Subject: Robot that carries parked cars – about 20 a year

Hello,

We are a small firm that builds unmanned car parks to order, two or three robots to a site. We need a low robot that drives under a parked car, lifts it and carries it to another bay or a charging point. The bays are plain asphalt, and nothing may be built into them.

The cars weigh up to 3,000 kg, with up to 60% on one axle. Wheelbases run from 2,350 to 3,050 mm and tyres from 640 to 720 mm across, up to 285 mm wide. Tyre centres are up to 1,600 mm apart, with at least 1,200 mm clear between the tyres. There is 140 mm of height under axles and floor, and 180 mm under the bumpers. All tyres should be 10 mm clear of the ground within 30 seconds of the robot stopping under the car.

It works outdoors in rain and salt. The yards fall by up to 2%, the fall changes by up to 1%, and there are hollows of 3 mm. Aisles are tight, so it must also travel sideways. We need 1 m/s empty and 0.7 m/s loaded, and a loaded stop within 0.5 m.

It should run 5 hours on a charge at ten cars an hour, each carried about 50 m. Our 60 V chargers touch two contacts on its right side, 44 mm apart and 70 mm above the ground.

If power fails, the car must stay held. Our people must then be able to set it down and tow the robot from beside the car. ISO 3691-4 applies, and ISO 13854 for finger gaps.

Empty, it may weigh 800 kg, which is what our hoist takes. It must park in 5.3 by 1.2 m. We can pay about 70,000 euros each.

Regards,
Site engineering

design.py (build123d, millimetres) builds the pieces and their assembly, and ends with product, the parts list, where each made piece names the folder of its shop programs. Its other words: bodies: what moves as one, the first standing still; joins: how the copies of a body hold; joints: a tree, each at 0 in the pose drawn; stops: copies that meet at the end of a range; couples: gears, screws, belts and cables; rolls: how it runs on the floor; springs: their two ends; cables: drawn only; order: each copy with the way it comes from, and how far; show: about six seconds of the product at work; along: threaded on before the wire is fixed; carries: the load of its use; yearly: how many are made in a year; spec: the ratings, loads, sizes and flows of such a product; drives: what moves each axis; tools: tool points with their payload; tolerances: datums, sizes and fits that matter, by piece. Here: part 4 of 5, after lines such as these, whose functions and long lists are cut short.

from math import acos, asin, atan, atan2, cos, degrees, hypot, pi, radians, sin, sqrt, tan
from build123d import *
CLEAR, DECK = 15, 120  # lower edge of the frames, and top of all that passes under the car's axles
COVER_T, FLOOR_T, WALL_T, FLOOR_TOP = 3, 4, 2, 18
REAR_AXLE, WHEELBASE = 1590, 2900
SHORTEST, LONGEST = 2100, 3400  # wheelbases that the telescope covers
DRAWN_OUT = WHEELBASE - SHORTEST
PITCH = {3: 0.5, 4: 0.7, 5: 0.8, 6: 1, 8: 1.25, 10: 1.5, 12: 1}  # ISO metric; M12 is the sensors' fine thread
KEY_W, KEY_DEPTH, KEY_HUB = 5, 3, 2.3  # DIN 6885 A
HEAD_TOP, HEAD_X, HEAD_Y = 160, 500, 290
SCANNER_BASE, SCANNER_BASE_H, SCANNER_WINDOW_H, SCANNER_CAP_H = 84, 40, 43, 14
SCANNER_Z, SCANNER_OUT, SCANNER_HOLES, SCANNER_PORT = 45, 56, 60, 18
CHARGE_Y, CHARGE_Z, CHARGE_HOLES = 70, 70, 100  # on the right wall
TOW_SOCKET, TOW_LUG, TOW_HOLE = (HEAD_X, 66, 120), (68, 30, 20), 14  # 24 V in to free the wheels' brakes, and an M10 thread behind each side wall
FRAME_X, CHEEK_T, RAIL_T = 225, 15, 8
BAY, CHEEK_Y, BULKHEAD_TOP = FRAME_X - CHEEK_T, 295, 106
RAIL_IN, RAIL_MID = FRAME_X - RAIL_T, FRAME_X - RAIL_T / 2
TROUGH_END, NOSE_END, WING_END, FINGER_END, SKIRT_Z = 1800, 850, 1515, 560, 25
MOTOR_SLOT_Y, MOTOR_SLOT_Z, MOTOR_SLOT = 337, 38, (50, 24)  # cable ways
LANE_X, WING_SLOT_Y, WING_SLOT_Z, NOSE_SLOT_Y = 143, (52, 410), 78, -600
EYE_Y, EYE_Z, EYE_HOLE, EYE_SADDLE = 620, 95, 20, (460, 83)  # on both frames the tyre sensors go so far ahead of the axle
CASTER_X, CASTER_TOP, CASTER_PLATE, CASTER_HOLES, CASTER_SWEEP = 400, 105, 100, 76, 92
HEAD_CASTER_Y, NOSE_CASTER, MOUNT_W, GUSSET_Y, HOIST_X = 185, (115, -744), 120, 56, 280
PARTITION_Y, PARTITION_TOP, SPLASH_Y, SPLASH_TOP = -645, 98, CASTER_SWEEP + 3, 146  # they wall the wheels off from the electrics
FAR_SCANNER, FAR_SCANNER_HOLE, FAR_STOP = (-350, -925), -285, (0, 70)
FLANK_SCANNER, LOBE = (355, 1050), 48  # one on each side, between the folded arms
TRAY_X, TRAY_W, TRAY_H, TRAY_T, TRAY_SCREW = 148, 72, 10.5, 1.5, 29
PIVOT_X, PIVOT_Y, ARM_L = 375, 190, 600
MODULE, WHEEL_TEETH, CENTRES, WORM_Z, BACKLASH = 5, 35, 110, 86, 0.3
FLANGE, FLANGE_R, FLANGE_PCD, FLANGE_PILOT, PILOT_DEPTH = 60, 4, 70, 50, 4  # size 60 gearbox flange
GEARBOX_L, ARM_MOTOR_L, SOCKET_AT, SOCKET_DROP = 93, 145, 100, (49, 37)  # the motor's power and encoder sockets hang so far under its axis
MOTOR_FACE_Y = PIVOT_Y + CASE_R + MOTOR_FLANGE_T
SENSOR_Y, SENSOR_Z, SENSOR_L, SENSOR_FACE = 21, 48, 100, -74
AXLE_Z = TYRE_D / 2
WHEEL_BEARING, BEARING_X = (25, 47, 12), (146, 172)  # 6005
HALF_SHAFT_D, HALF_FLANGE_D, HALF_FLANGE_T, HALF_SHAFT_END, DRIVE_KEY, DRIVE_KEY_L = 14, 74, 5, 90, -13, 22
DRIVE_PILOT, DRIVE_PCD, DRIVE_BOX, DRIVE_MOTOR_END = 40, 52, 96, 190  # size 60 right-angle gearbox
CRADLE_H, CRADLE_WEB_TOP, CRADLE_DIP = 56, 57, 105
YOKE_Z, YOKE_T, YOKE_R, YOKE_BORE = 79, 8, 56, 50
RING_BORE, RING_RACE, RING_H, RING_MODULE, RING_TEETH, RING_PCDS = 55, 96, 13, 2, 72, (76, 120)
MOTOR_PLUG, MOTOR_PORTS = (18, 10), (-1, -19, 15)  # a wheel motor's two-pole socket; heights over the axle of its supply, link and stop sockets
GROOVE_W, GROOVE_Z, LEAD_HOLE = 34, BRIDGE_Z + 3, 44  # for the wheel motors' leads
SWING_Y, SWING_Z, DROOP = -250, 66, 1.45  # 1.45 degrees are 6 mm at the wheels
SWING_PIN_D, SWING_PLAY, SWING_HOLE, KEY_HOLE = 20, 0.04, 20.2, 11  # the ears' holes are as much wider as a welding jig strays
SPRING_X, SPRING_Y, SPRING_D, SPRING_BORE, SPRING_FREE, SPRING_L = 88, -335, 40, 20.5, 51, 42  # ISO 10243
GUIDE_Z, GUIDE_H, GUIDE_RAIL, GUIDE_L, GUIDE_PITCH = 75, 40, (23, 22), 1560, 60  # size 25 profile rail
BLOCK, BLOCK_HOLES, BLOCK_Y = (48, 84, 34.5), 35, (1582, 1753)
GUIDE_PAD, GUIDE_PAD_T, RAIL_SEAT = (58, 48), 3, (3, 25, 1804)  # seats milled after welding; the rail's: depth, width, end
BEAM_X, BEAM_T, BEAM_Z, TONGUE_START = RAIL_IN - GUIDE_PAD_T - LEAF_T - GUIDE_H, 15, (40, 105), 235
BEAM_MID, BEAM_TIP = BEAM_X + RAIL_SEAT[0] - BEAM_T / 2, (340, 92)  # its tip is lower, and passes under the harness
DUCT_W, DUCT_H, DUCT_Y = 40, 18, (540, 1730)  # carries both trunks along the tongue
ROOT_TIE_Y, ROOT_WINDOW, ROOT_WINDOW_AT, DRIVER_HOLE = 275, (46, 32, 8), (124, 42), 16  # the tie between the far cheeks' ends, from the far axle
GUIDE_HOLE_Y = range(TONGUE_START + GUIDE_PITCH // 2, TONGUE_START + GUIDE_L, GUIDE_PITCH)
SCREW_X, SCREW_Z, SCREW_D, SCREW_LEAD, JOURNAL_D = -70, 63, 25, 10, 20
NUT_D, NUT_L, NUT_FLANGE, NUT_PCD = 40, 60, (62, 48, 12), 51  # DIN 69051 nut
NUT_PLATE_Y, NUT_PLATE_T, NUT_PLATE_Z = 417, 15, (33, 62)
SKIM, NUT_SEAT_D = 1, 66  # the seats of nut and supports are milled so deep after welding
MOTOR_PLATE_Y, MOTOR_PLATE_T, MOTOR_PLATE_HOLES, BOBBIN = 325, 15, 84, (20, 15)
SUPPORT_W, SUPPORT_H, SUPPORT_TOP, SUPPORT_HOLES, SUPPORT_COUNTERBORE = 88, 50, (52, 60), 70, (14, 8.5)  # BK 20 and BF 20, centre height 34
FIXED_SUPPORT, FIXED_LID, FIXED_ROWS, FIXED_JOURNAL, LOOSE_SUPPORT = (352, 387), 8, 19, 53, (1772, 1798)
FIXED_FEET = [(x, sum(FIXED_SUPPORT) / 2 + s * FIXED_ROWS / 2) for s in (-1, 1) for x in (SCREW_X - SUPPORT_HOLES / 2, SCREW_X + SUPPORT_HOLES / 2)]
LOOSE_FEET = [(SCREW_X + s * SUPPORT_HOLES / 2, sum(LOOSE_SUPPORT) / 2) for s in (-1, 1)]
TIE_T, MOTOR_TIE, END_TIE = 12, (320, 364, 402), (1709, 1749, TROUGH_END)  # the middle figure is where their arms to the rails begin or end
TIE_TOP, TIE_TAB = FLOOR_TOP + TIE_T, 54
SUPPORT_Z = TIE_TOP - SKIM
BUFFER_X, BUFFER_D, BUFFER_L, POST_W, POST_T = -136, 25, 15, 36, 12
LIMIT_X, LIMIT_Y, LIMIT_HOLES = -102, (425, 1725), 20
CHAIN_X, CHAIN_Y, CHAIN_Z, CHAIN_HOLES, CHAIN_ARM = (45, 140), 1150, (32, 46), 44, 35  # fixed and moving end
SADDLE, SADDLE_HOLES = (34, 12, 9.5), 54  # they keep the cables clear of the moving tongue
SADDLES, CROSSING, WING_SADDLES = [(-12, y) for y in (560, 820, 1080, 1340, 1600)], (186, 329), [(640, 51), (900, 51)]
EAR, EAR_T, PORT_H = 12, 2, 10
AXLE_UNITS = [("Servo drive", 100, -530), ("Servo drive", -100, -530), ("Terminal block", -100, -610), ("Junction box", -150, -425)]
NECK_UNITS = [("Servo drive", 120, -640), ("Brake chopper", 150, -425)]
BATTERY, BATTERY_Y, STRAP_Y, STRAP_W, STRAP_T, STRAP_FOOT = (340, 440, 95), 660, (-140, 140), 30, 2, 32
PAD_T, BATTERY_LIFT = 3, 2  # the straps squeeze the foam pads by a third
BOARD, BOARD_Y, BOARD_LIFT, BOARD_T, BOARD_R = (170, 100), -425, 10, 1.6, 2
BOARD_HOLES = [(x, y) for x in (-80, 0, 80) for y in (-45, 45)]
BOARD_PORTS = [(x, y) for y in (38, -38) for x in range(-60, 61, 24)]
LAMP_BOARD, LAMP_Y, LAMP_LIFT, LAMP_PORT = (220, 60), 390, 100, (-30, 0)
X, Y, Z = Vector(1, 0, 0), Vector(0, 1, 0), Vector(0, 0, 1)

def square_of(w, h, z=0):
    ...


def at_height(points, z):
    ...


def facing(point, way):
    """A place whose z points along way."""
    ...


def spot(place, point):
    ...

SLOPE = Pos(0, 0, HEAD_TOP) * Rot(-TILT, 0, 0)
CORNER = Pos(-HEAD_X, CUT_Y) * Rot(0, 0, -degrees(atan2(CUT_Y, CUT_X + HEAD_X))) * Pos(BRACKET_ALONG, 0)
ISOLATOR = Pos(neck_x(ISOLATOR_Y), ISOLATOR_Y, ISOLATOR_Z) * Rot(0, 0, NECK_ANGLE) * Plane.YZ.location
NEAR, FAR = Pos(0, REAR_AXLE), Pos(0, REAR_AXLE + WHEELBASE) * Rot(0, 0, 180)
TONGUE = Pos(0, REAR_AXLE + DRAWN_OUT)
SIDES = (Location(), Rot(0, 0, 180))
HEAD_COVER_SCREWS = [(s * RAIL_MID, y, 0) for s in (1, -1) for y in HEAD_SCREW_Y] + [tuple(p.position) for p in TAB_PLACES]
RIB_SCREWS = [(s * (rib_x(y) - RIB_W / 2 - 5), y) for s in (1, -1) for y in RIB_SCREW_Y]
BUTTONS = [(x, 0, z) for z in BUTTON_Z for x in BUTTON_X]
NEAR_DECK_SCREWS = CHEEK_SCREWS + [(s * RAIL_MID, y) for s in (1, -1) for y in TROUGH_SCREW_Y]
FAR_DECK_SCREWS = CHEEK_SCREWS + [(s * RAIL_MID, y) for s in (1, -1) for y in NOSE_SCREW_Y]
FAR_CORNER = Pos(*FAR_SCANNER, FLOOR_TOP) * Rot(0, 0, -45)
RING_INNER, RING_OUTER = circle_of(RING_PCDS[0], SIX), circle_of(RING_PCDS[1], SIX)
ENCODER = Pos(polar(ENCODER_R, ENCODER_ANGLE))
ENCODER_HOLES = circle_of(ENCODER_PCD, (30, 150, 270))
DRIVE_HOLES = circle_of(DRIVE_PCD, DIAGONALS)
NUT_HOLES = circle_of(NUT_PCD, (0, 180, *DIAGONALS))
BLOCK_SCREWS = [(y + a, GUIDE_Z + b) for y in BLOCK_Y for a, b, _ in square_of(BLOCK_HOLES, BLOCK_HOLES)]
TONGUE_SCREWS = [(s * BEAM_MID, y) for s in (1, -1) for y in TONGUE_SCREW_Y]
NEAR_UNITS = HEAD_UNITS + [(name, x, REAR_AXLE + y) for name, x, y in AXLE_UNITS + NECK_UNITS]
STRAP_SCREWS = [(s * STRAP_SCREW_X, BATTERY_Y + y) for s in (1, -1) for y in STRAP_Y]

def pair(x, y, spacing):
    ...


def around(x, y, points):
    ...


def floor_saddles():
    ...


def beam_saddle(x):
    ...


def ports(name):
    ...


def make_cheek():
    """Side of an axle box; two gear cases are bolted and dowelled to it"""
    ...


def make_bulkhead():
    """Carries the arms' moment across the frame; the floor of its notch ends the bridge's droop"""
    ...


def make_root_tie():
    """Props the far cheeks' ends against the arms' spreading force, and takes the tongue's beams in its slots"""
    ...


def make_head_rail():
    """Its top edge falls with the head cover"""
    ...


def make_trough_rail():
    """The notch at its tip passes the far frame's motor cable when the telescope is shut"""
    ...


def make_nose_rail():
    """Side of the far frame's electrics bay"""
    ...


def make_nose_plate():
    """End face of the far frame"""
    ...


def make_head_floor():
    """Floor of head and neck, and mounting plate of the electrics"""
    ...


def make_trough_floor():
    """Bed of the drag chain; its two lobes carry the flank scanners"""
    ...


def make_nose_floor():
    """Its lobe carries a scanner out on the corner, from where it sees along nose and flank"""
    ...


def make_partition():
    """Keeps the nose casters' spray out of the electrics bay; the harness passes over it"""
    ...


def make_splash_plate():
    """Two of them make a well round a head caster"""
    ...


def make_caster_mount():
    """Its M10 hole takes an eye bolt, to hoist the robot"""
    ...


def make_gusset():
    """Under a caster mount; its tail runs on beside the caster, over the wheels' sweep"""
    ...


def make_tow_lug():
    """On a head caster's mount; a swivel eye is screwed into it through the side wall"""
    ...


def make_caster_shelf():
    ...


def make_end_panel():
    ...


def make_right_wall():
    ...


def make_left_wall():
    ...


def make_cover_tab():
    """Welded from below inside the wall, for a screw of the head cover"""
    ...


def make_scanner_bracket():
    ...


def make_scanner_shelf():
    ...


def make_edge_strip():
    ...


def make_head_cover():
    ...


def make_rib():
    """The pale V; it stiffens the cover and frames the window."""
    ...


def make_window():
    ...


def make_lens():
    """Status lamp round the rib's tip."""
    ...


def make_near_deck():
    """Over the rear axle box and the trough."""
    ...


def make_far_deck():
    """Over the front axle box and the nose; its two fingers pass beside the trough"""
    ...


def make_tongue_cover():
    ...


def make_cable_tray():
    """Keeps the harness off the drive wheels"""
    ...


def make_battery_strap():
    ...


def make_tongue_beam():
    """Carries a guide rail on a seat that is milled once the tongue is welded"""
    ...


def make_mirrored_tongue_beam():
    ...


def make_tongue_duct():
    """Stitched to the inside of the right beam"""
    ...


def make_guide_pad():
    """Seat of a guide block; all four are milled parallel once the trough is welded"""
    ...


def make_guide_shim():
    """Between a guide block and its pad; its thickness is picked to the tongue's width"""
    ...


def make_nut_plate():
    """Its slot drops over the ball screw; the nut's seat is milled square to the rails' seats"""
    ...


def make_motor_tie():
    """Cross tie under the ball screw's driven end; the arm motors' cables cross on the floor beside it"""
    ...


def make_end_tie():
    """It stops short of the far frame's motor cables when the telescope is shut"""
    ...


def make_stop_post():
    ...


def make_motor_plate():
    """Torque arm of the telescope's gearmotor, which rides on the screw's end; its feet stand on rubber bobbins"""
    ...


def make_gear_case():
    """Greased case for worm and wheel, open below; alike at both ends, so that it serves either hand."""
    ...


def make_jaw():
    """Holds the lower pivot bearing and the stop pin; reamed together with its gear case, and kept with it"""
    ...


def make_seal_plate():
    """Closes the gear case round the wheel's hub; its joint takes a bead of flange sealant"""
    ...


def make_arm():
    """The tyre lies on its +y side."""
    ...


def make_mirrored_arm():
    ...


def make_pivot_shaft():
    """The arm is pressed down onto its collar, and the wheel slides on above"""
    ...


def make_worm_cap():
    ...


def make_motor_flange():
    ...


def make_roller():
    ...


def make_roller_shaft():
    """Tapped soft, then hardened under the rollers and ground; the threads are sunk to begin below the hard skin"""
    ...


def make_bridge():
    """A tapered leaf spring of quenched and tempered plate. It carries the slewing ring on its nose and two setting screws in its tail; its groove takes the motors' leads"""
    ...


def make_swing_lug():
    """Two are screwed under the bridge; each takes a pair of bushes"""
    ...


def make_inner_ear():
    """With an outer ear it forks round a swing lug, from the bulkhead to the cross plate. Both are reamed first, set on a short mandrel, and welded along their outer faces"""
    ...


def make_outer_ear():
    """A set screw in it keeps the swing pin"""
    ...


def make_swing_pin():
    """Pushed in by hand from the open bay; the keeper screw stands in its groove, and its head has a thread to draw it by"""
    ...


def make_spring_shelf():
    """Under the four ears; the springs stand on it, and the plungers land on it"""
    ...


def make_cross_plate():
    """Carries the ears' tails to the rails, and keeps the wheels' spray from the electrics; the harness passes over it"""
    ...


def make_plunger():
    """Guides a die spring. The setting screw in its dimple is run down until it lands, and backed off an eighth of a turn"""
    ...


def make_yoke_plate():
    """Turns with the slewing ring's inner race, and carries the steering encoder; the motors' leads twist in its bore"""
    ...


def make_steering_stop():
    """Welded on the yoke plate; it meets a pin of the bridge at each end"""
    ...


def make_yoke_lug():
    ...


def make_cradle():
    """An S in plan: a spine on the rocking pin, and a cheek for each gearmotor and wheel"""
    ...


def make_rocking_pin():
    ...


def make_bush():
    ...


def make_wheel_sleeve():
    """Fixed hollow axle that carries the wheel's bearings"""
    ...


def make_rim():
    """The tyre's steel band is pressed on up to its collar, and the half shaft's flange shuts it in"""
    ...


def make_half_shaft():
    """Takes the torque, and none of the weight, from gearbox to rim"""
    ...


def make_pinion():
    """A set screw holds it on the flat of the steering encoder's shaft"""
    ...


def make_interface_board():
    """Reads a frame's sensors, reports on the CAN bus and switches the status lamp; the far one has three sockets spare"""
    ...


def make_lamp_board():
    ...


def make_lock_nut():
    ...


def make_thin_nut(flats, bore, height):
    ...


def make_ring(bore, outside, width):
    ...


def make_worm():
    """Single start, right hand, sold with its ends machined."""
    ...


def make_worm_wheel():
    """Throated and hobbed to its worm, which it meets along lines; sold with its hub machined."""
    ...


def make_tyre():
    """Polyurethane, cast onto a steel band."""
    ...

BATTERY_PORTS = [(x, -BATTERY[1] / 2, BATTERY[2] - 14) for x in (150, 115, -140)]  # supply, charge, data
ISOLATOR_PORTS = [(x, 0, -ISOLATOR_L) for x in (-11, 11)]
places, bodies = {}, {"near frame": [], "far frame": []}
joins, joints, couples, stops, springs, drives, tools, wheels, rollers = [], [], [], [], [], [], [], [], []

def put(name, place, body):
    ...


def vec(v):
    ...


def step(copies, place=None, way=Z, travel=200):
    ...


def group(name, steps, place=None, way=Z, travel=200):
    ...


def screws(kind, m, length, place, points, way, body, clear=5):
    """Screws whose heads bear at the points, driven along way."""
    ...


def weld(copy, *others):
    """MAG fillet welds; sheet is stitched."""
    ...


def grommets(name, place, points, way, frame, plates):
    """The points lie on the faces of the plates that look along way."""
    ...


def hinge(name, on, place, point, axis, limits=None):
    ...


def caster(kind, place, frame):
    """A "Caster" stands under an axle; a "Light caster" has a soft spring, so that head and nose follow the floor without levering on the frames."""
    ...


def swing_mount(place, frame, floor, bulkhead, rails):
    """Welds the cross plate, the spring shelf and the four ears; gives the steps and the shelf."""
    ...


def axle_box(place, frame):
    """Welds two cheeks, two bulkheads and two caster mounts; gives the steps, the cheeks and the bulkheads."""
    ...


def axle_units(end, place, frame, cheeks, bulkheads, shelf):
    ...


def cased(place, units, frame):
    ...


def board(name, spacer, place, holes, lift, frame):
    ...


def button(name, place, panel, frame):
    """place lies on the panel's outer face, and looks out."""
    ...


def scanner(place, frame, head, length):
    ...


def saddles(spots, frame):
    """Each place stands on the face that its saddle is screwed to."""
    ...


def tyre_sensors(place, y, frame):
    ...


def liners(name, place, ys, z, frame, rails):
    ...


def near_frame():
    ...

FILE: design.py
def screw_drive():
    """The telescope's ball screw, with its supports, gearmotor, end switches and the drag chain's fixed end."""
    frame, line = "near frame", NEAR * Plane((SCREW_X, 0, SCREW_Z), -Z, Y).location
    turning = hinge("ball screw", frame, line, (0, 0, FIXED_SUPPORT[1]), Z)
    screw = [put("Ball screw", line, turning), put("Ball nut", TONGUE * Plane((SCREW_X, NUT_PLATE_Y + SKIM, SCREW_Z), X, Y).location, "far frame")]
    steps = [step(screw)]
    for name, ends, way in (("Fixed support", FIXED_SUPPORT, -Y), ("Loose support", LOOSE_SUPPORT, Y)):
        unit = [put(name, NEAR * Pos(SCREW_X, sum(ends) / 2, SCREW_Z), frame), put(name + " bearing", line * Pos(0, 0, ends[0]), turning)]
        joins.append([unit[1], screw[0], "press"])  # a push fit, held by the support's locknut or circlip
        steps.append(step(unit, way=way, travel=100))
    face = NEAR * Plane((SCREW_X, MOTOR_PLATE_Y + MOTOR_PLATE_T, SCREW_Z), X, -Y).location
    motor = [put("Telescope gearmotor", line * Pos(0, 0, MOTOR_PLATE_Y), frame), put("Telescope gearmotor output", line * Pos(0, 0, MOTOR_PLATE_Y - 27), turning)]
    steps += [step(put("Drive key", line * Pos(HALF_SHAFT_D / 2 - KEY_DEPTH, 0, MOTOR_PLATE_Y + DRIVE_KEY), turning), line, X, 15),
              *group("telescope motor", [step(motor), step(put("Motor plate", face, frame), way=Y, travel=20), screws("Cap", 5, 25, face, DRIVE_HOLES, Z, frame)], way=-Y, travel=60)]
    couples.append({"follows": turning, "drive": "telescope", "ratio": -360 / SCREW_LEAD, "between": screw, "unit": True})
    drives.append({"joint": "telescope", "by": motor, "rated": 3200, "peak": 4500, "speed": 100, "brake": True})  # 1.27 N m x 5 on a lead of 10 at 0.82; the current limit sets the peak
    bobbins = pair(SCREW_X, MOTOR_PLATE_Y + MOTOR_PLATE_T / 2, MOTOR_PLATE_HOLES)
    return [step([put("End switch", NEAR * Pos(LIMIT_X, y, FLOOR_TOP), frame) for y in LIMIT_Y]),
            screws("Cap", 3, 6, NEAR, at_height([p for y in LIMIT_Y for p in pair(LIMIT_X, y, LIMIT_HOLES)], FLOOR_TOP + EAR_T), -Z, frame),
            step(put("Fixed chain end", NEAR * Pos(CHAIN_X[0], CHAIN_Y, CHAIN_Z[0]), frame)),
            screws("Cap", 4, 6, NEAR, at_height(pair(CHAIN_X[0], CHAIN_Y, CHAIN_HOLES), FLOOR_TOP + EAR_T), -Z, frame), *saddles([NEAR * place for place in floor_saddles()], frame),
            step([put("Bobbin", NEAR * Pos(*p, TIE_TOP), frame) for p in bobbins], travel=20),
            *group("screw drive", steps), screws("Cap", 8, 50, NEAR, at_height(FIXED_FEET + LOOSE_FEET, SUPPORT_Z + SUPPORT_H - SUPPORT_COUNTERBORE[1]), -Z, frame),
            screws("Cap", 6, 20, NEAR, at_height(bobbins, TIE_TOP + BOBBIN[1] + 15), -Z, frame)]

def far_frame(posts):
    frame = "far frame"
    steps, cheeks, bulkheads = axle_box(FAR, frame)
    floor = put("Nose floor", FAR, frame)
    rails = [weld(put("Nose rail", FAR * Pos(s * RAIL_MID, 0), frame), cheek, floor) for s, cheek in zip((1, -1), cheeks)]
    root = weld(put("Root tie", FAR, frame), *cheeks)
    beams = [weld(put(name, TONGUE * Pos(s * BEAM_MID, 0), frame), bulkheads[0], root) for name, s in (("Tongue beam", 1), ("Mirrored tongue beam", -1))]
    mount, shelf = swing_mount(FAR, frame, floor, bulkheads[1], rails)
    nose = weld(put("Nose plate", FAR, frame), floor, *rails)
    steps += [step(floor, way=-Z, travel=20), step(rails), step(nose), *mount, step(weld(put("Partition", FAR * Pos(0, PARTITION_Y), frame), floor, *rails)),
              step(weld(put("Caster shelf", FAR * Pos(0, NOSE_CASTER[1]), frame), *rails)), step(root), step(beams), step(weld(put("Nut plate", TONGUE, frame), *beams)),
              step(weld(put("Tongue duct", TONGUE, frame), beams[0])), *saddles([TONGUE * beam_saddle(s * BEAM_MID) for s in (1, -1)], frame)]
    for turn in (0, 180):
        side = Pos(0, 0, GUIDE_Z) * Rot(0, turn, 0) * Pos(BEAM_X, 0, 0)
        guide = [put("Guide rail", TONGUE * side, frame), *[put("Guide block", NEAR * side * Pos(0, y), "near frame") for y in BLOCK_Y]]
        covered = [y for y in GUIDE_HOLE_Y if any(abs(y + DRAWN_OUT - at) < BLOCK[1] / 2 + 6 for at in BLOCK_Y)]
        free, rest = [screws("Cap", 6, 25, TONGUE * side, [(GUIDE_RAIL[1] - 9, y, 0) for y in GUIDE_HOLE_Y if (y in covered) == under], -X, frame, clear=20) for under in (False, True)]
        steps += [step(guide, side, X, 10), free, {**rest, "aside": {slider: [0, -400, 0] for slider in guide[1:]}}]
    steps += [*liners("Slot liner", FAR, [-MOTOR_SLOT_Y, NOSE_SLOT_Y], MOTOR_SLOT_Z, frame, rails),
              grommets("Tie liner", FAR, [(s * ROOT_WINDOW_AT[0], ROOT_TIE_Y + CHEEK_T, ROOT_WINDOW_AT[1]) for s in (1, -1)], Y, frame, [root] * 2),
              grommets("Nose grommet", FAR, [(FAR_SCANNER_HOLE, -NOSE_END, FLOOR_TOP + SCANNER_PORT)], -Y, frame, [nose])]
    steps += axle_units("far", FAR, frame, cheeks, bulkheads, shelf)
    for s in (1, -1):
        steps += caster("Light caster", Pos(spot(FAR, (s * NOSE_CASTER[0], NOSE_CASTER[1], 0))), frame)
    buffers = [put("Buffer", TONGUE * facing((BUFFER_X, y, SCREW_Z), way), frame) for y, way in ((NUT_PLATE_Y, -Y), (NUT_PLATE_Y + NUT_PLATE_T, Y))]
    stops.extend({"joint": "telescope", "at": end - WHEELBASE, "between": [b, p]} for end, b, p in zip((SHORTEST, LONGEST), buffers, posts))
    front = NUT_PLATE_Y + NUT_PLATE_T
    steps += [step(buffers[0], way=-Y, travel=15), step(buffers[1], way=Y, travel=15), step(put("Moving chain end", TONGUE * Pos(CHAIN_X[1], front + CHAIN_ARM + 20, CHAIN_Z[1]), frame), way=Y, travel=20),
              screws("Cap", 4, 10, TONGUE, [(x, front + EAR_T, NUT_PLATE_Z[1] + 12) for x, _ in pair(CHAIN_X[1], 0, 24)], -Y, frame)]
    steps += button("Stop button", FAR * facing((FAR_STOP[0], -NOSE_END, FAR_STOP[1]), -Y), RAIL_T, frame)
    steps += scanner(FAR * FAR_CORNER, frame, "Sunk", 12) + tyre_sensors(FAR, -EYE_Y, frame) + cased(FAR, AXLE_UNITS, frame)
    steps += board("Interface board", "Short spacer", FAR * Pos(0, BOARD_Y), BOARD_HOLES, BOARD_LIFT, frame)
    steps += [step(put("Tongue cover", TONGUE, frame)), screws("Sunk", 4, 10, TONGUE, at_height(TONGUE_SCREWS, BEAM_Z[1] + COVER_T), -Z, frame)]
    return [{"group": "far frame", "steps": steps}, {"put": ["@far frame"], "path": [vec(Y * 55), vec(Z * 200)]},
            screws("Cap", 6, 25, TONGUE, [(x, NUT_PLATE_Y + SKIM - NUT_FLANGE[2], z) for x, z in around(SCREW_X, SCREW_Z, NUT_HOLES)], Y, frame),
            step([put("Guide shim", NEAR * Plane((s * (RAIL_IN - GUIDE_PAD_T), y, GUIDE_Z), Z, -s * X).location, "near frame") for s in (1, -1) for y in BLOCK_Y], travel=70),
            *[screws("Cap", 6, 20, NEAR, [(s * FRAME_X, y, z) for y, z in BLOCK_SCREWS], -s * X, "near frame") for s in (1, -1)]]


def battery_and_covers():
    frame = "near frame"
    cover, panes = put("Head cover", SLOPE, frame), [put(name, SLOPE, frame) for name in ("Window", "Lens")]
    joins.extend([pane, cover, "glue"] for pane in panes)  # on sealing foam tape, which is left undrawn
    pads = [put("Battery pad", Pos(0, BATTERY_Y + y, FLOOR_TOP), frame) for y in STRAP_Y]
    joins.extend([pad, "Head floor-1", "glue"] for pad in pads)
    seal = put("Seam seal", SLOPE, frame)
    joins.append([seal, cover, "glue"])
    hood = [step(cover), step(seal, SLOPE, Y, 10), step(put("V rib", SLOPE, frame), SLOPE), screws("Button", 3, 6, SLOPE, at_height(RIB_SCREWS, -COVER_T), Z, frame), step(panes, SLOPE)]
    return [step(pads), step(put("Battery", Pos(0, BATTERY_Y, FLOOR_TOP + BATTERY_LIFT), frame)), step([put("Battery strap", Pos(0, BATTERY_Y + y, FLOOR_TOP), frame) for y in STRAP_Y]),
            screws("Cap", 4, 6, Location(), at_height(STRAP_SCREWS, FLOOR_TOP + STRAP_T), -Z, frame),
            *group("head cover", hood, SLOPE), screws("Sunk", 4, 10, SLOPE, HEAD_COVER_SCREWS, -Z, frame),
            step(put("Near deck", NEAR, frame)), screws("Sunk", 4, 10, NEAR, at_height(NEAR_DECK_SCREWS, DECK), -Z, frame),
            step(put("Far deck", FAR, "far frame")), screws("Sunk", 4, 10, FAR, at_height(FAR_DECK_SCREWS, DECK), -Z, "far frame")]


joints.append({"name": "telescope", "type": "slide", "on": "near frame", "moves": "far frame", "at": [0, REAR_AXLE + sum(BLOCK_Y) / 2, GUIDE_Z], "axis": [0, 1, 0],
               "range": [SHORTEST - WHEELBASE, LONGEST - WHEELBASE]})
order, stop_posts = near_frame()
order += screw_drive() + far_frame(stop_posts) + battery_and_covers()


# ================================================================ harness
cables = []
MOTOR_CABLE, ENCODER_CABLE, POWER_CABLE, FEED_CABLE, BUS_CABLE, SCANNER_CABLE, SENSOR_CABLE, CHAIN_SECTION = 8, 6, 9, 7, 5, 6, 4, 24  # flat twin leads by their thickness
CORE = 5  # a single core of 4 mm2
TRAY_Z, OVER_WALL = BULKHEAD_TOP + TRAY_T + POWER_CABLE / 2, PARTITION_TOP + 5


def cable(d, colour, *runs):
    """Each run is a body, its place, and corners; the corners are rounded to three diameters and more."""
    corners = [(body, spot(place, p)) for body, place, points in runs for p in points]
    legs = [b[1] - a[1] for a, b in zip(corners, corners[1:])]
    needs = [0, *(3.1 * d * tan(radians(a.get_angle(b)) / 2) for a, b in zip(legs, legs[1:])), 0]
    through = [(*corners[0], legs[0])]
    for k in range(1, len(legs)):
        cut = needs[k] * min(1, *(legs[j].length / max(needs[j] + needs[j + 1], 1e-6) for j in (k - 1, k)))
        for leg, s in ((legs[k - 1], -1), (legs[k], 1)):
            point = corners[k][1] + leg.normalized() * s * cut
            if (point - through[-1][1]).length > 1:
                through.append((corners[k][0], point, leg))
    if (corners[-1][1] - through[-1][1]).length < 1:
        through.pop()
    through.append((*corners[-1], legs[-1]))
    cables.append({"d": d, "finish": f"{colour} rubber", "through": [[body, vec(p), vec(way.normalized())] for body, p, way in through]})


def port(unit, k):
    name, x, y = unit
    return (x + ports(name)[k][0], y, FLOOR_TOP + ports(name)[k][2] + PORT_H)


def board_port(k):
    return (BOARD_PORTS[k][0], BOARD_Y + BOARD_PORTS[k][1], FLOOR_TOP + BOARD_LIFT + BOARD_T + 8)


def down_to(point, z):
    return [(point[0], point[1], z), point]


def hop(a, b, z, *via):
    return [a, *at_height([a, *via], z), *down_to(b, z)]


def over_tray(x, y, z, end=-385):
    """Up from the trough at y, and back over the drive unit and the partition."""
    return [(x, y, z), (x, y, TRAY_Z), (x, end, TRAY_Z)]


def under_beam(s, y, lane, z):
    """From a wing through the rail's slot, under the tongue's beam in a saddle, and up into the tray."""
    return [(s * RAIL_IN, y, MOTOR_SLOT_Z - 4), (s * 197, y, z), (s * (lane - 10), y, z), (s * (lane - 10), 262, z), *over_tray(s * lane, 262, z)[1:]]


def axle_harness(end, place, frame, floor, last_drive, from_eye):
    """floor: the height on which the motors' cables pass under the tongue; from_eye: the way of the right tyre sensor's lead."""
    right, left, terminals, junction = AXLE_UNITS
    wire = lambda d, colour, points: cable(d, colour, (frame, place, points))
    motor_x, motor_y = PIVOT_X - CENTRES, MOTOR_FACE_Y + SOCKET_AT
    for k, (s, drive) in enumerate(((1, right), (-1, left))):
        outer = lambda n: port(drive, 8 - n if s > 0 else n)
        for n, (d, colour, drop) in enumerate(zip((MOTOR_CABLE, ENCODER_CABLE), ("orange", "green"), SOCKET_DROP)):
            z, y, x, turn = WORM_Z - drop, CROSSING[1] - 7 + 8.5 * n, 178 + 12 * n, MOTOR_SLOT_Z - 4 + 9 * n
            wire(d, colour, [(s * motor_x, -motor_y, z), (s * motor_x, -y - 8, turn), (s * x, -y - 8, MOTOR_SLOT_Z), (s * x, -y - 8, 108), (s * x, -470, 108), *down_to(outer(1 - n), 108)])
            wire(d, colour, [(s * motor_x, motor_y, z), (s * motor_x, y, turn), *under_beam(s, y, 151 - 8 * n, floor + d / 2)[:-1], (s * (151 - 8 * n), -420, TRAY_Z), *down_to(outer(2 + n), TRAY_Z)])
        sensor = [(s * (PIVOT_X + SENSOR_FACE - SENSOR_L - 20), PIVOT_Y - SENSOR_Y, SENSOR_Z), (s * LANE_X, PIVOT_Y - SENSOR_Y, SENSOR_Z), (s * LANE_X, 243, SENSOR_Z)]
        wire(SENSOR_CABLE, "grey", [*sensor, (s * 158, 243, TRAY_Z), (s * 158, -235, TRAY_Z), (s * 160, -290, OVER_WALL), (s * 160, -393, OVER_WALL), (s * 100, -400, 84), *down_to(board_port(4 - 3 * k), 84)])
        wire(SENSOR_CABLE, "grey", [*[(x, -y, z) for x, y, z in sensor[:2]], *down_to((s * LANE_X, SWING_Y - 45, OVER_WALL), SENSOR_Z), (s * LANE_X, -384, OVER_WALL), *down_to(board_port(5 - 5 * k), 72)])
        wire(SENSOR_CABLE, "grey", [*[(s * x, y, z) for x, y, z in from_eye], *down_to(board_port(11 - 5 * k), from_eye[-1][2])])
        wire(FEED_CABLE, "red", hop(port(terminals, 4 - 3 * k), port(drive, 4), 94))
    wire(BUS_CABLE, "violet", hop(board_port(8), port(left, 7), 86))
    wire(BUS_CABLE, "yellow", hop(port(junction, 2), port(left, 5), 86))
    # Six torsion-proof leads lie loose in the bridge's groove, drop through the slewing ring and run on to the wheel motors: half a metre of each takes up the steering
    swing, yoke, rocker = [f"{end} {joint}" for joint in ("suspension", "steering", "rocking")]
    supply, link, stop = [AXLE_Z + z for z in MOTOR_PORTS]
    z, plug = GROOVE_Z + CORE / 2, lambda height: [(14, 112, height), (14, 130, height)]
    core = lambda n, pole: [(port(terminals, n)[0] + 9 * pole, -570, z), *down_to(tuple(Vector(port(terminals, n)) + Y * (6 - 12 * pole)), z)]
    lane, layers = -19, [CRADLE_WEB_TOP + CORE / 2 + 0.4 + 5.2 * k for k in range(4)]  # they pass the yoke's lugs one above the other
    for k, (s, colour, source, layer, way) in enumerate((
            (1, "red", core(6, 0), 2, plug(supply + 3)), (1, "black", core(6, 1), 1, plug(supply - 3)), (-1, "red", core(7, 0), 2, plug(supply + 3)), (-1, "black", core(7, 1), 1, plug(supply - 3)),
            (1, "violet", down_to(board_port(9), 98), 3, [(lane, 192, AXLE_Z), (14, 192, AXLE_Z), (14, 174, AXLE_Z)]), (-1, "yellow", down_to(port(last_drive, 3), 100), 3, plug(stop)))):
        x, low, turn = (k - 2.5) * (CORE + 0.4), layers[layer], SIDES[s < 0]
        cable(CORE, colour, (frame, place, [*source[::-1], (x, -385, z)]), (swing, place, [(x, s * 2, z)]),
              (yoke, place * turn, [(s * x, 2, low), (s * x, 28, low), (lane, 52, low), (lane, 82, low)]), (rocker, place * turn, way))
    half = [*plug(link)[::-1], (lane, 82, layers[0]), (lane, 52, layers[0]), (-8, 26, layers[0])]
    cable(CORE, "orange", (rocker, place, half), (rocker, place * SIDES[1], half[::-1]))
    x, y, _ = ENCODER.position
    cable(BUS_CABLE, "violet", (yoke, place, [(x, y - 27, YOKE_Z - 24), (x, y - 40, YOKE_Z - 24)]), (rocker, place, [(x, -160, AXLE_Z), (18, -192, AXLE_Z), (-14, -192, AXLE_Z), (-14, -174, AXLE_Z)]))


def near_harness():
    frame, origin = "near frame", Location()
    computer, safety, converter, second, first, fuse, precharge, relay, branches, radio, right, left, terminals, junction, telescope, chopper = NEAR_UNITS
    local = lambda points: [tuple(spot(NEAR, p)) for p in points]
    on_board = lambda k: tuple(spot(NEAR, board_port(k)))
    wire = lambda d, colour, points: cable(d, colour, (frame, origin, points))
    supply, charge, data = [(x, BATTERY_Y + y - PORT_H, FLOOR_TOP + BATTERY_LIFT + z) for x, y, z in BATTERY_PORTS]
    switch_in, switch_out = [[tuple(spot(ISOLATOR, (x, y, z - out))) for out in (PORT_H, 40)] for x, y, z in ISOLATOR_PORTS]
    channel = lambda x: [(x, 400), (x, 900)]
    wire(POWER_CABLE, "red", [supply, (supply[0], 398, supply[2]), (235, 398, 96), *switch_in[::-1]])
    wire(POWER_CABLE, "red", [*switch_out, (198, 424, 72), (198, 350, 100), *down_to(port(fuse, 2), 100)])
    wire(POWER_CABLE, "red", hop(port(fuse, 1), port(first, 2), 110))
    wire(POWER_CABLE, "red", hop(port(first, 0), port(second, 2), 110))
    wire(POWER_CABLE, "red", hop(port(second, 0), port(terminals, 5), 134, (186, 345))[:3] + [(186, 560, 122), (186, 900, 122), *down_to(port(terminals, 5), 112)])
    wire(POWER_CABLE, "red", [(HEAD_X - PORT_H, CHARGE_Y, CHARGE_Z), (460, CHARGE_Y, CHARGE_Z), (400, 76, 62), (190, 66, 62), (200, 170, 120), (200, 300, 120), (charge[0], 375, charge[2]), charge])
    for a, b, z in ((port(first, 3), port(precharge, 2), 124), (port(precharge, 1), port(second, 3), 100), (port(fuse, 0), port(converter, 1), 143), (port(converter, 0), port(branches, 1), 96)):
        wire(6, "red", hop(a, b, z))
    for a, b, z in ((port(branches, 5), port(safety, 1), 104), (port(branches, 0), port(computer, 0), 100), (port(branches, 2), port(relay, 1), 90), (port(branches, 3), port(relay, 2), 90)):
        wire(BUS_CABLE, "blue", hop(a, b, z))
    x, y, z = TOW_SOCKET
    wire(BUS_CABLE, "blue", [(x - 26, y, z), (x - 45, y, z), (280, y + 8, 80), (208, y + 8, 80), (208, 150, 142), *down_to(port(branches, 4), 142)])
    wire(BUS_CABLE, "green", hop(port(computer, 4), port(safety, 0), 98))
    for k, (unit, n) in enumerate(((relay, 3), (precharge, 0), (second, 1), (first, 1))):
        wire(SENSOR_CABLE, "yellow", hop(port(safety, 4 + k), port(unit, n), (116, 122, 96, 96)[k]))
    for k, (x, _, z) in enumerate(BUTTONS):
        y, lane = 50 + 5 * k, 86 + 5 * k
        wire(SENSOR_CABLE, "grey" if k else "yellow", [(x, 34 if k else 31, z), (x, y, z), (280, y, lane), (205, y, lane), *down_to(port(safety, 8 + k), 94 + 4 * k)])
    wire(SCANNER_CABLE, "yellow", [tuple(spot(CORNER, (0, y, SCANNER_Z + SCANNER_PORT))) for y in (SCANNER_BASE / 2 + 8 - SCANNER_OUT, 30)] + [(-260, 60, 100), (-40, 60, 100), *down_to(port(safety, 2), 108)])
    wire(BUS_CABLE, "green", hop(port(computer, 1), port(radio, 0), 110, *channel(-181)))
    wire(BUS_CABLE, "violet", hop(port(computer, 2), on_board(7), 116, *channel(-189)))
    wire(BUS_CABLE, "violet", [data, (data[0], 380, data[2]), (data[0], 330, 122), (data[0], 130, 122), *down_to(port(computer, 3), 122)])
    wire(SENSOR_CABLE, "grey", hop((LAMP_PORT[0], LAMP_Y + LAMP_PORT[1], FLOOR_TOP + LAMP_LIFT + BOARD_T + 6), on_board(10), 139, (-150, 420))[:3]
         + [(-181, 560, 122), (-181, 900, 127), *down_to(on_board(10), 121)])
    wire(POWER_CABLE, "black", hop(port(safety, 3), port(junction, 1), 132, (-200, 330))[:3] + [(-200, 990, 118), (-174, 1090, 96), *down_to(port(junction, 1), 96)])
    wire(BUS_CABLE, "yellow", hop(port(relay, 0), port(junction, 0), 103, *channel(-200))[:4] + [(-200, 1000, 103), *down_to(port(junction, 0), 84)])
    wire(FEED_CABLE, "red", hop(port(terminals, 3), port(telescope, 4), 94, (0, 940)))
    wire(FEED_CABLE, "red", hop(port(terminals, 2), port(chopper, 0), 86, (-20, 1000), (20, 1090))[:4] + down_to(port(chopper, 0), 92))
    for colour, links in (("violet", ((8, 0), (1, 0))), ("yellow", ((6, 2), (3, 2)))):
        for (a, b), (m, n) in zip(((left, right), (right, telescope)), links):
            wire(BUS_CABLE, colour, hop(port(a, m), port(b, n), 86 if colour == "violet" else 100))
    # Into the trough: the flank scanners, the telescope's motor and end switches, and both trunks to the drag chain
    for s, way_in in ((1, [*local([(136, -405, 100), (90, BOARD_Y, 78)]), *down_to(port(junction, 5), 78)]), (-1, [*local([(-136, BOARD_Y, TRAY_Z)]), *down_to(port(junction, 3), 68)])):
        x, y = FLANK_SCANNER
        lane, turn = s * (FRAME_X + SCANNER_CABLE / 2), CROSSING[1] + 9
        wing = [(s * (x - SCANNER_BASE / 2 - 8), y, FLOOR_TOP + SCANNER_PORT), (lane, y, MOTOR_SLOT_Z), (lane, 500, MOTOR_SLOT_Z), (s * 246, 390, MOTOR_SLOT_Z), (s * 246, turn, MOTOR_SLOT_Z - 3)]
        wire(SCANNER_CABLE, "yellow", local([*wing, *under_beam(s, turn, 136, FLOOR_TOP + SCANNER_CABLE / 2)[:-1], (s * 136, -360, TRAY_Z)]) + way_in)
    motor_y = MOTOR_PLATE_Y - DRIVE_BOX + FLANGE + 6
    for d, colour, z, lane, n in ((MOTOR_CABLE, "orange", SCREW_Z - 6, 128.5, 8), (ENCODER_CABLE, "green", SCREW_Z + 6, 121, 7)):
        wire(d, colour, local([(SCREW_X + 174, motor_y, z), *over_tray(lane, motor_y, z), (lane - 100, -490, TRAY_Z), (lane - 100, -570, TRAY_Z)]) + down_to(port(telescope, n), TRAY_Z - 4))
    over_tie = lambda d, x: [(x, 460, FLOOR_TOP + d / 2), (x, MOTOR_TIE[2] + 10, TIE_TOP + d / 2 + 1), (x, 356, TIE_TOP + d / 2 + 1)]
    for k, y in enumerate(LIMIT_Y):
        x, y_out, low = -8 + 4.5 * k - 3, y + (13, -13)[k], FLOOR_TOP + SENSOR_CABLE / 2
        start = [(LIMIT_X, y_out, 25), (LIMIT_X, y + (60, -40)[k], low), *([(x, y + 60, low)], [(-26.5, y - 40, low), (-26.5, 520, low)])[k]]
        wire(SENSOR_CABLE, "grey", local([*start, *over_tie(SENSOR_CABLE, x), (x, 313 - 5 * k, low), *over_tray(-115.5 - 4.5 * k, 313 - 5 * k, low), *down_to(board_port(2 + k), 92 + 5 * k)]))
    low, plug = FLOOR_TOP + POWER_CABLE / 2, lambda s, y: [(CHAIN_X[0] + s * 8, CHAIN_Y + 30, CHAIN_Z[0]), (CHAIN_X[0] + s * 8, CHAIN_Y + y, CHAIN_Z[0] - 4 * s + 3)]
    wire(POWER_CABLE, "red", local([*plug(1, 80), (-4, CHAIN_Y + 80, low), (-4, 540, low), *over_tie(POWER_CABLE, 18)[:2], (18, 350, TIE_TOP + 5.5), *over_tray(150, 350, TIE_TOP + 5.5)[:2],
                                    (167, 290, TRAY_Z), (167, -410, TRAY_Z), (167, -480, 119), (167, -590, 120)]) + down_to(port(terminals, 0), 120))
    wire(POWER_CABLE, "black", local([*plug(-1, 130), (-19, CHAIN_Y + 130, low), (-19, 540, low), *over_tie(POWER_CABLE, 1), (1, 300, low), *over_tray(-127.5, 300, low)]) + down_to(port(junction, 4), TRAY_Z))
    bend_y = MOTOR_TIE[2] + CHAIN_SECTION / 2 + 4 + DRAWN_OUT / 2
    radius = (CHAIN_X[1] - CHAIN_X[0]) / 2
    loop = [(frame, NEAR, (CHAIN_X[0], CHAIN_Y - 20, CHAIN_Z[0]), -Y), (frame, NEAR, (CHAIN_X[0], bend_y + radius, CHAIN_Z[0]), -Y), (frame, NEAR, (sum(CHAIN_X) / 2, bend_y, CHAIN_Z[0]), X),
            (frame, NEAR, (CHAIN_X[1], bend_y + radius, CHAIN_Z[0]), Y), ("far frame", TONGUE, (CHAIN_X[1], NUT_PLATE_Y + NUT_PLATE_T + CHAIN_ARM, CHAIN_Z[1]), Y)]
    cables.append({"d": CHAIN_SECTION, "finish": "black plastic", "through": [[body, vec(spot(place, p)), vec(way)] for body, place, p, way in loop]})


def far_harness():
    frame = "far frame"
    right, left, terminals, junction = AXLE_UNITS
    wire = lambda d, colour, points: cable(d, colour, (frame, FAR, points))
    plug_y = SHORTEST - NUT_PLATE_Y - NUT_PLATE_T - CHAIN_ARM - 50
    duct = lambda s: [(-CHAIN_X[1] - s * 8, y, CHAIN_Z[1]) for y in (plug_y, SHORTEST - DUCT_Y[1] - 10)]  # both trunks stay on their side of the tongue
    through_tie = lambda x, lane: [(x, ROOT_TIE_Y + 30, CHAIN_Z[1]), (x, 252, CHAIN_Z[1]), *over_tray(lane, 252, CHAIN_Z[1])[1:]]
    wire(POWER_CABLE, "red", [*duct(1), *through_tie(-122, -134), (-114, -500, TRAY_Z), *down_to(port(terminals, 3), TRAY_Z)])
    wire(POWER_CABLE, "black", [*duct(-1), *through_tie(-110, -119), *down_to(port(junction, 4), TRAY_Z)])
    wire(BUS_CABLE, "violet", hop(port(junction, 5), board_port(7), 80))
    wire(BUS_CABLE, "violet", hop(port(left, 8), port(right, 0), 86))
    wire(BUS_CABLE, "yellow", hop(port(left, 6), port(right, 2), 100))
    z = FLOOR_TOP + SCANNER_PORT
    plug = tuple(spot(FAR_CORNER, (0, SCANNER_BASE / 2 + 8, SCANNER_PORT)))
    wire(SCANNER_CABLE, "yellow", [plug, (FAR_SCANNER_HOLE, plug[1] + FAR_SCANNER_HOLE - plug[0], z), (FAR_SCANNER_HOLE, NOSE_SLOT_Y, MOTOR_SLOT_Z), (-196, NOSE_SLOT_Y, MOTOR_SLOT_Z),
                                   (-204, -490, 82), *down_to(port(junction, 0), 82)])
    wire(SENSOR_CABLE, "yellow", [(FAR_STOP[0], 31 - NOSE_END, FAR_STOP[1]), (FAR_STOP[0], -680, FAR_STOP[1]), (FAR_STOP[0], -660, 104), (FAR_STOP[0], -625, 104), (-60, -570, 82), (-170, -560, 82),
                                  *down_to(port(junction, 1), 88)])


axle_harness("near", NEAR, "near frame", FLOOR_TOP, NECK_UNITS[0],
             [(RAIL_IN - 20, EYE_Y, EYE_Z), (183, EYE_Y, EYE_Z), (183, EYE_Y - 40, EYE_Z), (RAIL_IN - 3, EYE_SADDLE[0] + 40, EYE_Z), (RAIL_IN - 3, 350, EYE_Z), (176, 270, TRAY_Z + 1),
              (176, -235, TRAY_Z + 1), (168, -300, OVER_WALL - 1), (168, -385, OVER_WALL - 1), (118, -400, 76), (100, -455, 76)])
axle_harness("far", FAR, "far frame", BEAM_Z[0] - SADDLE[2], AXLE_UNITS[0], [(RAIL_IN - 20, -EYE_Y, EYE_Z), (178, -EYE_Y, EYE_Z), (178, -470, 76)])
near_harness()
far_harness()


def made(material, finish, *names):
    return {name: {"folder": name.lower().replace(" ", "_"), "material": material, "finish": finish} for name in names}


def bought(what, finish, parts, **more):
    """parts: each piece of the unit, with its grams."""
    return {name: {"bought": what, "finish": finish, "grams": grams, **more} for name, grams in parts.items()}


def threads(m, points, way, depth, male=False, pitch=None):
    return [{"male": male, "d": m, "pitch": pitch or PITCH[m], "from": vec(p), "to": vec(Vector(p) + way * depth)} for p in points]


BLACK, GREY, BLUE = "#1b1c1f paint", "#6f869f paint", "#2f86ee paint"
STANDARD = {"Cap": "ISO4762", "Sunk": "ISO10642", "Button": "ISO7380", "Set": "ISO4026", "Dowel": "ISO2338"}
CASTERS = {"Caster": "hard spring, 150 N and 1300 N/mm at the wheels", "Light caster": "soft spring, 400 N and 100 N/mm at the wheels"}
pieces = {
    **made("structural steel S355", GREY, "Cheek", "Bulkhead", "Head rail", "Trough rail", "Nose rail", "Caster mount", "Gusset", "Caster shelf", "Tongue beam", "Mirrored tongue beam",
           "Nut plate", "Motor tie", "End tie", "Stop post", "Nose plate", "Guide pad", "Root tie", "Tow lug", "Inner ear", "Outer ear", "Spring shelf", "Cross plate"),
    **made("structural steel S355", "zinc steel", "Yoke plate", "Yoke lug", "Steering stop", "Motor plate"),
    **made("stainless steel 304", "stainless steel", "Guide shim"),
    **made("mild steel S235", GREY, "Head floor", "Trough floor", "Nose floor", "Cover tab", "Scanner shelf"),
    **made("steel DC01", GREY, "End panel", "Right wall", "Left wall", "Scanner bracket", "Partition", "Splash plate", "Tongue duct"),
    **made("galvanised steel DX51D", "zinc steel", "Cable tray", "Battery strap"),
    **made("aluminium 5052-H32", BLUE, "Head cover", "Near deck", "Far deck"),
    **made("aluminium 5052-H32", GREY, "Tongue cover"),
    **made("aluminium 5052-H32", "#dfe0ea paint", "V rib"),
    **made("aluminium 6063-T6", "#dfe0ea paint", "Edge strip"),
    **made("acrylic", "#2c3c48 plastic", "Window"),
    **made("acrylic", "#1f9a62 plastic", "Lens"),
    **made("aluminium 7075-T6", BLACK, "Gear case", "Jaw"),
    **made("aluminium 6061-T6", BLACK, "Seal plate", "Worm cap", "Motor flange"),
    **made("alloy steel 42CrMo4", BLACK, "Arm", "Mirrored arm"),
    **made("alloy steel 42CrMo4", "zinc steel", "Bridge", "Cradle", "Wheel sleeve", "Half shaft", "Swing pin"),
    **made("alloy steel 42CrMo4", "blackened steel", "Pivot shaft", "Rocking pin"),
    **made("phosphor bronze", "bronze", "Bush"),
    **made("steel C45", "black zinc", "Roller"),
    **made("steel C45", "zinc steel", "Rim", "Plunger", "Swing lug"),
    **made("bearing steel 100Cr6", "chrome", "Roller shaft"),
    **made("brass C360", "brass", "Pinion"),
    **made("FR4", "green", "Interface board", "Lamp board"),
    # All screws are grade 10.9, zinc flake coated, and go in with thread-locker.
    **{name: {"bought": f"{STANDARD[name.split()[0]]} {name.split()[-1]}", "finish": "steel" if "Dowel" in name else "zinc steel"} for name in places if name.split()[0] in STANDARD and name[-1].isdigit()},
    "Lock nut": {"bought": "ISO10511 M4"}, "Sensor nut": {"bought": "ISO4035 M12x1"}, "Wheel bearing inner": {"bought": "BEARING 6005"}, "Wheel bearing outer": {"bought": "BEARING 6005"},
    **bought("taper roller bearing 32010 X, 50 x 80 x 20", "steel", {"Pivot bearing inner": 230, "Pivot bearing outer": 140}),
    **bought("taper roller bearing 32006 X, 30 x 55 x 17", "steel", {"Worm bearing inner": 115, "Worm bearing outer": 55}),
    **bought("worm of a matched gear set, module 5, 35:1, centres 110; 16MnCr5, case-hardened, flanks and ends ground", "steel", {"Worm": 1930}),
    **bought("throated wheel of a matched worm gear set, module 5, 35 teeth, 32 wide; aluminium bronze CuAl10Fe5Ni5", "bronze", {"Worm wheel": 3460}),
    **bought(f"die spring ISO 10243 red, {SPRING_D} x {SWING_PIN_D} x {SPRING_FREE} free, 350 N/mm", "#c0281e paint", {"Die spring": 230}, material="spring steel"),
    **bought("flanged plain bush 20 x 23 x 11.5, bronze with PTFE", "bronze", {"Swing bush": 12}),
    **bought("press-on tyre 90 x 56, cast polyurethane 93 Shore A on a steel band with a bore of 72 H7, 450 kg", "#c8641e plastic", {"Tyre": 330}),
    **bought("rubber bobbin 20 x 15, M6 male and female", "black rubber", {"Bobbin": 18}, material="rubber NR", threads=threads(6, [(0, 0, 0)], -Z, 10, male=True) + threads(6, [(0, 0, BOBBIN[1])], -Z, 6)),
    **bought("shim ring 73 x 80 x 0.5, picked for the bearings' preload", "steel", {"Pivot shim": 3}),
    **bought("shim ring 48 x 55 x 0.5, picked for the bearings' preload", "steel", {"Worm shim": 2}),
    **bought("hardened dowel pin ISO 8734 20 x 40", "steel", {"Stop pin": 97}),
    **bought("coiled spring pin ISO 8748 10 x 40, heavy duty", "steel", {"Spring pin": 18}, material="spring steel"),
    **bought("dowel pin ISO 2338 8 x 14", "steel", {"Steering pin": 5}),
    **bought("self-adhesive felt ring 94 x 104 x 3, greased", "grey felt", {"Felt ring": 2}, material="felt"),
    **bought("self-adhesive foam strip 330 x 30 x 3", "black foam", {"Battery pad": 5}, material="foam"),
    **bought("self-adhesive sealing strip 448 x 3 x 3, closed-cell EPDM", "black foam", {"Seam seal": 1}, material="foam"),
    **{name: {"bought": what, "finish": "black rubber", "grams": grams, "material": "rubber EPDM"} for name, what, grams in (
        ("Panel grommet", "grommet for a 20 hole in 2 mm", 1), ("Nose grommet", "grommet for a 20 hole in 8 mm", 2), ("Bulkhead grommet", "grommet for a 20 hole in 15 mm", 3),
        ("Slot liner", "self-adhesive edge strip for 8 mm, 130 long", 3), ("Tie liner", "self-adhesive edge strip for 15 mm, 130 long", 5), ("Wing liner", "self-adhesive edge strip for 8 mm, 220 long", 5))},
    **bought("cable saddle 34 x 9.5", "zinc steel", {"Cable saddle": 15}),
    **bought("sealed needle bearing HK 2520 2RS, 25 x 32 x 20", "steel", {"Needle bearing": 28}),
    **bought("thrust washer 25 x 38 x 2, bronze with PTFE", "bronze", {"Thrust washer": 10}),
    **bought("rotary shaft seal 100 x 112 x 6 NBR", "black rubber", {"Lip seal": 20}, material="rubber NBR"),
    **bought("circlip DIN 471 25 x 1.2", "blackened steel", {"Circlip": 2}, material="spring steel", flexible=True),

    **bought("parallel key DIN 6885 A 5 x 5 x 32", "steel", {"Worm key": 6}),
    **bought("parallel key DIN 6885 A 5 x 5 x 22", "steel", {"Drive key": 4}),
    **bought("servo gearmotor 60 V 400 W 3000 rpm, IP65, planetary gearbox 50:1, hollow output, brake 24 V, absolute encoder, manual override from the side (hexagon 8, which lifts the brake)",
             "#3a3d42 paint", {"Arm gearmotor": 3100, "Arm gearmotor output": 120}),
    **bought("servo gearmotor 60 V 600 W 3000 rpm, IP65, right-angle gearbox 12:1, hollow output, brake 24 V 3.2 N m with release input, encoder, built-in CANopen drive 35 A peak with STO, 45 A plug",
             "#3a3d42 paint", {"Wheel gearmotor": 3700, "Wheel gearmotor output": 90}),
    **bought("servo gearmotor 60 V 400 W 3000 rpm, IP65, right-angle gearbox 5:1, hollow output, brake 24 V, absolute encoder", "#3a3d42 paint", {"Telescope gearmotor": 3100, "Telescope gearmotor output": 90}),
    **bought("crossed roller slewing ring 55 x 148 x 14, outer teeth m2 z72", "steel", {"Slewing ring": 850, "Slewing ring race": 460}),
    **bought("multi-turn absolute rotary encoder 36 mm, IP67, 24 V, CANopen", "aluminium", {"Steering encoder": 110, "Encoder shaft": 6}),
    **{name: piece for kind, spring in CASTERS.items() for name, piece in bought(
        f"spring-loaded twin-wheel swivel castor 75 mm, two free wheels 40 wide, cast polyurethane 75 Shore D, offset 40, 900 kg; travel 7 mm, {spring}", "zinc steel",
        {f"{kind} plate": 950, f"{kind} fork": 850, f"{kind} arm": 600, f"{kind} spring": 45, f"{kind} wheel": 480}).items()},
    **bought("linear guide size 25, rail 1560 with two sealed blocks", "steel", {"Guide rail": 5000, "Guide block": 510}),
    **bought("ball screw 25 x 10 with flanged nut, ends machined", "steel", {"Ball screw": 5300, "Ball nut": 520}),
    **bought("fixed bearing support BK 20 with locknut", "blackened steel", {"Fixed support": 1080, "Fixed support bearing": 220}),
    **bought("floating bearing support BF 20", "blackened steel", {"Loose support": 740, "Loose support bearing": 110}),
    **bought("rubber buffer 25 x 15 with stud M6", "black rubber", {"Buffer": 16}, material="rubber NR", threads=threads(6, [(0, 0, 0)], -Z, 7, male=True)),
    **bought("inductive sensor M12 x 1, 100 long, 4 mm range, 24 V PNP", "nickel", {"Grip sensor": 45}, threads=threads(12, [(0, 0, 0)], Z, SENSOR_L, male=True)),
    **bought("laser distance sensor M12 x 1, 24 V PNP", "nickel", {"Tyre sensor": 30}, threads=threads(12, [(0, 0, 0)], Z, 60, male=True)),
    **bought("inductive limit sensor, flat, 8 mm range, 24 V PNP", "yellow plastic", {"End switch": 15}),
    **bought("drag chain 24 x 24 R48, cables laid in, with plug ends", "black plastic", {"Fixed chain end": 420, "Moving chain end": 420}),
    **bought("lithium battery pack 60 V 45 Ah, 90 A and 135 A for 30 s, IP65, with protection circuit, thermistors, CAN and switched charging port", "#24405c paint", {"Battery": 22000}),
    **bought("fanless vehicle computer 24 V 25 W, IP65, with CAN, inertial sensor and switched 24 V outlet", "black aluminium", {"Computer": 1200}),
    **bought("safety controller 24 V 8 W, IP65, two channels, with Ethernet switch and CAN gateway", "yellow plastic", {"Safety controller": 600}),
    **bought("DC converter 60 V to 24 V 360 W, IP67", "aluminium", {"Converter": 650}),
    **bought("lockable two-pole battery isolator 80 V 150 A, IP65", "#c0281e plastic", {"Isolator": 300}),
    **bought("sealed two-pole DC contactor 80 V 150 A, coil 24 V, with mirror contact", "black plastic", {"Contactor": 450}),
    **bought("sealed two-pole precharge relay, coil 24 V, with resistor 22 ohm 50 W", "black plastic", {"Precharge unit": 160}),
    **bought("safety relay 24 V 10 A, IP65, two channels, force-guided make and break contacts", "yellow plastic", {"Brake relay": 180}),
    **bought("brake chopper 75 V, IP65, with resistor 1.5 ohm, 100 W and 5 kJ a stop", "aluminium", {"Brake chopper": 450}),
    **bought("sealed fuse box with fuses 100 A and 10 A", "black plastic", {"Fuse box": 150}),
    **bought("electronic fuse module 24 V 20 A, IP67, four current-limiting channels: 6 A, 6 A, 4 A, and 4 A with an input of its own", "grey plastic", {"Branch fuses": 150}),
    **bought("panel socket 22 mm, two poles, 24 V 10 A, IP67, with cap", "black plastic", {"Tow socket": 30}, threads=threads(22, [(0, 0, 0)], -Z, 16, male=True, pitch=1)),
    **bought("Wi-Fi radio 24 V 4 W, IP65, with built-in antenna", "white plastic", {"Radio": 120}),
    **bought("two-axis servo drive 60 V, IP65, 10 A and 30 A peak an axis, CANopen, STO, brake outputs on a supply of their own", "aluminium", {"Servo drive": 650}),
    **bought("sealed two-pole distribution block 150 A with slow fuses: 30 A a drive or wheel motor, 50 A for the chopper, 63 A for the trunk", "grey plastic", {"Terminal block": 260}),
    **bought("signal junction box 24 V, IP67, with Ethernet switch", "grey plastic", {"Junction box": 160}),
    **bought("safety laser scanner 270 degrees, IP65, 24 V 5 W", "#27323a plastic", {"Scanner": 650, "Scanner window": 50}),
    **bought("emergency stop button 22 mm, two channels", "#c0281e plastic", {"Stop button": 45}, threads=threads(22, [(0, 0, 0)], -Z, 22, male=True, pitch=1)),
    **bought("lit push button 22 mm, 24 V", "stainless steel", {"Push button": 35}, threads=threads(22, [(0, 0, 0)], -Z, 22, male=True, pitch=1)),
    **bought("emergency stop legend ring 22 x 34", "#e0a020 plastic", {"Legend ring": 3}),
    **bought("panel nut M22 x 1", "nickel", {"Button nut": 6}, threads=threads(22, [(0, 0, 0)], Z, 4, pitch=1)),
    **bought("charging contact plate, two poles, 60 V 40 A", "copper", {"Charge contacts": 160}),
    **{name: {"bought": f"hexagon spacer M3 x {length}, male and female", "finish": "brass", "grams": length // 5,
              "threads": threads(3, [(0, 0, 0)], -Z, FLOOR_T, male=True) + threads(3, [(0, 0, length)], -Z, 6)} for name, length in (("Short spacer", BOARD_LIFT), ("Long spacer", LAMP_LIFT))},
}
pieces["Scanner window"]["finish"] = "#b8401e plastic"
for kind, colour in zip(CASTERS, ("#c0281e", "#e0a020")):
    pieces[f"{kind} wheel"]["finish"] = "#c8641e plastic"
    pieces[f"{kind} spring"].update(finish=f"{colour} rubber", material="TPU")
    pieces[f"{kind} plate"]["threads"] = threads(8, square_of(CASTER_HOLES, CASTER_HOLES, CASTER_TOP), -Z, 10)
for name, holes in {"Wheel gearmotor": threads(5, DRIVE_HOLES, -Z, 14), "Telescope gearmotor": threads(5, DRIVE_HOLES, -Z, 14), "Slewing ring": threads(6, RING_OUTER, Z, RING_H),
                    "Steering encoder": threads(3, ENCODER_HOLES, -Z, 6),
                    "Guide block": threads(6, [(GUIDE_H, y, z) for y, z, _ in square_of(BLOCK_HOLES, BLOCK_HOLES)], -X, 10),
                    "Scanner": threads(5, square_of(SCANNER_HOLES, SCANNER_HOLES), Z, 9)}.items():
    pieces[name]["threads"] = holes


def copies(name, shape):
    return [place * shape for place in places[name]]


if __name__ == "__main__":
    assembly = Compound(children=[
        *copies("Cheek", make_cheek()),  # Cheek
        *copies("Bulkhead", make_bulkhead()),  # Bulkhead
        *copies("Head rail", make_head_rail()),  # Head rail
        *copies("Trough rail", make_trough_rail()),  # Trough rail
        *copies("Nose rail", make_nose_rail()),  # Nose rail
        *copies("Caster mount", make_caster_mount()),  # Caster mount
        *copies("Gusset", make_gusset()),  # Gusset
        *copies("Caster shelf", make_caster_shelf()),  # Caster shelf
        *copies("Tongue beam", make_tongue_beam()),  # Tongue beam
        *copies("Mirrored tongue beam", make_mirrored_tongue_beam()),  # Mirrored tongue beam
        *copies("Nut plate", make_nut_plate()),  # Nut plate
        *copies("Motor tie", make_motor_tie()),  # Motor tie
        *copies("End tie", make_end_tie()),  # End tie
        *copies("Stop post", make_stop_post()),  # Stop post
        *copies("Nose plate", make_nose_plate()),  # Nose plate
        *copies("Guide pad", make_guide_pad()),  # Guide pad
        *copies("Root tie", make_root_tie()),  # Root tie
        *copies("Tow lug", make_tow_lug()),  # Tow lug
        *copies("Inner ear", make_inner_ear()),  # Inner ear
        *copies("Outer ear", make_outer_ear()),  # Outer ear
        *copies("Cross plate", make_cross_plate()),  # Cross plate
        *copies("Spring shelf", make_spring_shelf()),  # Spring shelf
        *copies("Yoke plate", make_yoke_plate()),  # Yoke plate
        *copies("Yoke lug", make_yoke_lug()),  # Yoke lug
        *copies("Steering stop", make_steering_stop()),  # Steering stop
        *copies("Motor plate", make_motor_plate()),  # Motor plate
        *copies("Guide shim", make_guide_shim()),  # Guide shim
        *copies("Head floor", make_head_floor()),  # Head floor
        *copies("Trough floor", make_trough_floor()),  # Trough floor
        *copies("Nose floor", make_nose_floor()),  # Nose floor
        *copies("Cover tab", make_cover_tab()),  # Cover tab
        *copies("Scanner shelf", make_scanner_shelf()),  # Scanner shelf
        *copies("End panel", make_end_panel()),  # End panel
        *copies("Right wall", make_right_wall()),  # Right wall
        *copies("Left wall", make_left_wall()),  # Left wall
        *copies("Scanner bracket", make_scanner_bracket()),  # Scanner bracket
        *copies("Partition", make_partition()),  # Partition
        *copies("Splash plate", make_splash_plate()),  # Splash plate
        *copies("Tongue duct", make_tongue_duct()),  # Tongue duct
        *copies("Cable tray", make_cable_tray()),  # Cable tray
        *copies("Battery strap", make_battery_strap()),  # Battery strap
        *copies("Head cover", make_head_cover()),  # Head cover
        *copies("Near deck", make_near_deck()),  # Near deck
        *copies("Far deck", make_far_deck()),  # Far deck
        *copies("Tongue cover", make_tongue_cover()),  # Tongue cover
        *copies("V rib", make_rib()),  # V rib
        *copies("Edge strip", make_edge_strip()),  # Edge strip
        *copies("Window", make_window()),  # Window
        *copies("Lens", make_lens()),  # Lens
        *copies("Gear case", make_gear_case()),  # Gear case
        *copies("Jaw", make_jaw()),  # Jaw
        *copies("Seal plate", make_seal_plate()),  # Seal plate
        *copies("Worm cap", make_worm_cap()),  # Worm cap
        *copies("Motor flange", make_motor_flange()),  # Motor flange
        *copies("Arm", make_arm()),  # Arm
        *copies("Mirrored arm", make_mirrored_arm()),  # Mirrored arm
        *copies("Bridge", make_bridge()),  # Bridge
        *copies("Swing lug", make_swing_lug()),  # Swing lug
        *copies("Swing pin", make_swing_pin()),  # Swing pin
        *copies("Plunger", make_plunger()),  # Plunger
        *copies("Cradle", make_cradle()),  # Cradle
        *copies("Wheel sleeve", make_wheel_sleeve()),  # Wheel sleeve
        *copies("Half shaft", make_half_shaft()),  # Half shaft
        *copies("Pivot shaft", make_pivot_shaft()),  # Pivot shaft
        *copies("Rocking pin", make_rocking_pin()),  # Rocking pin
        *copies("Worm", make_worm()),  # Worm
        *copies("Worm wheel", make_worm_wheel()),  # Worm wheel
        *copies("Bush", make_bush()),  # Bush
        *copies("Roller", make_roller()),  # Roller
        *copies("Rim", make_rim()),  # Rim
        *copies("Roller shaft", make_roller_shaft()),  # Roller shaft
        *copies("Tyre", make_tyre()),  # Tyre
        *copies("Pinion", make_pinion()),  # Pinion
        *copies("Interface board", make_interface_board()),  # Interface board
        *copies("Lamp board", make_lamp_board()),  # Lamp board
        *copies("Lock nut", make_lock_nut()),  # Lock nut
        *copies("Sensor nut", make_thin_nut(18, 12, 6)),  # Sensor nut
        *copies("Wheel bearing inner", make_ring(WHEEL_BEARING[0], 32, WHEEL_BEARING[2])),  # Wheel bearing inner
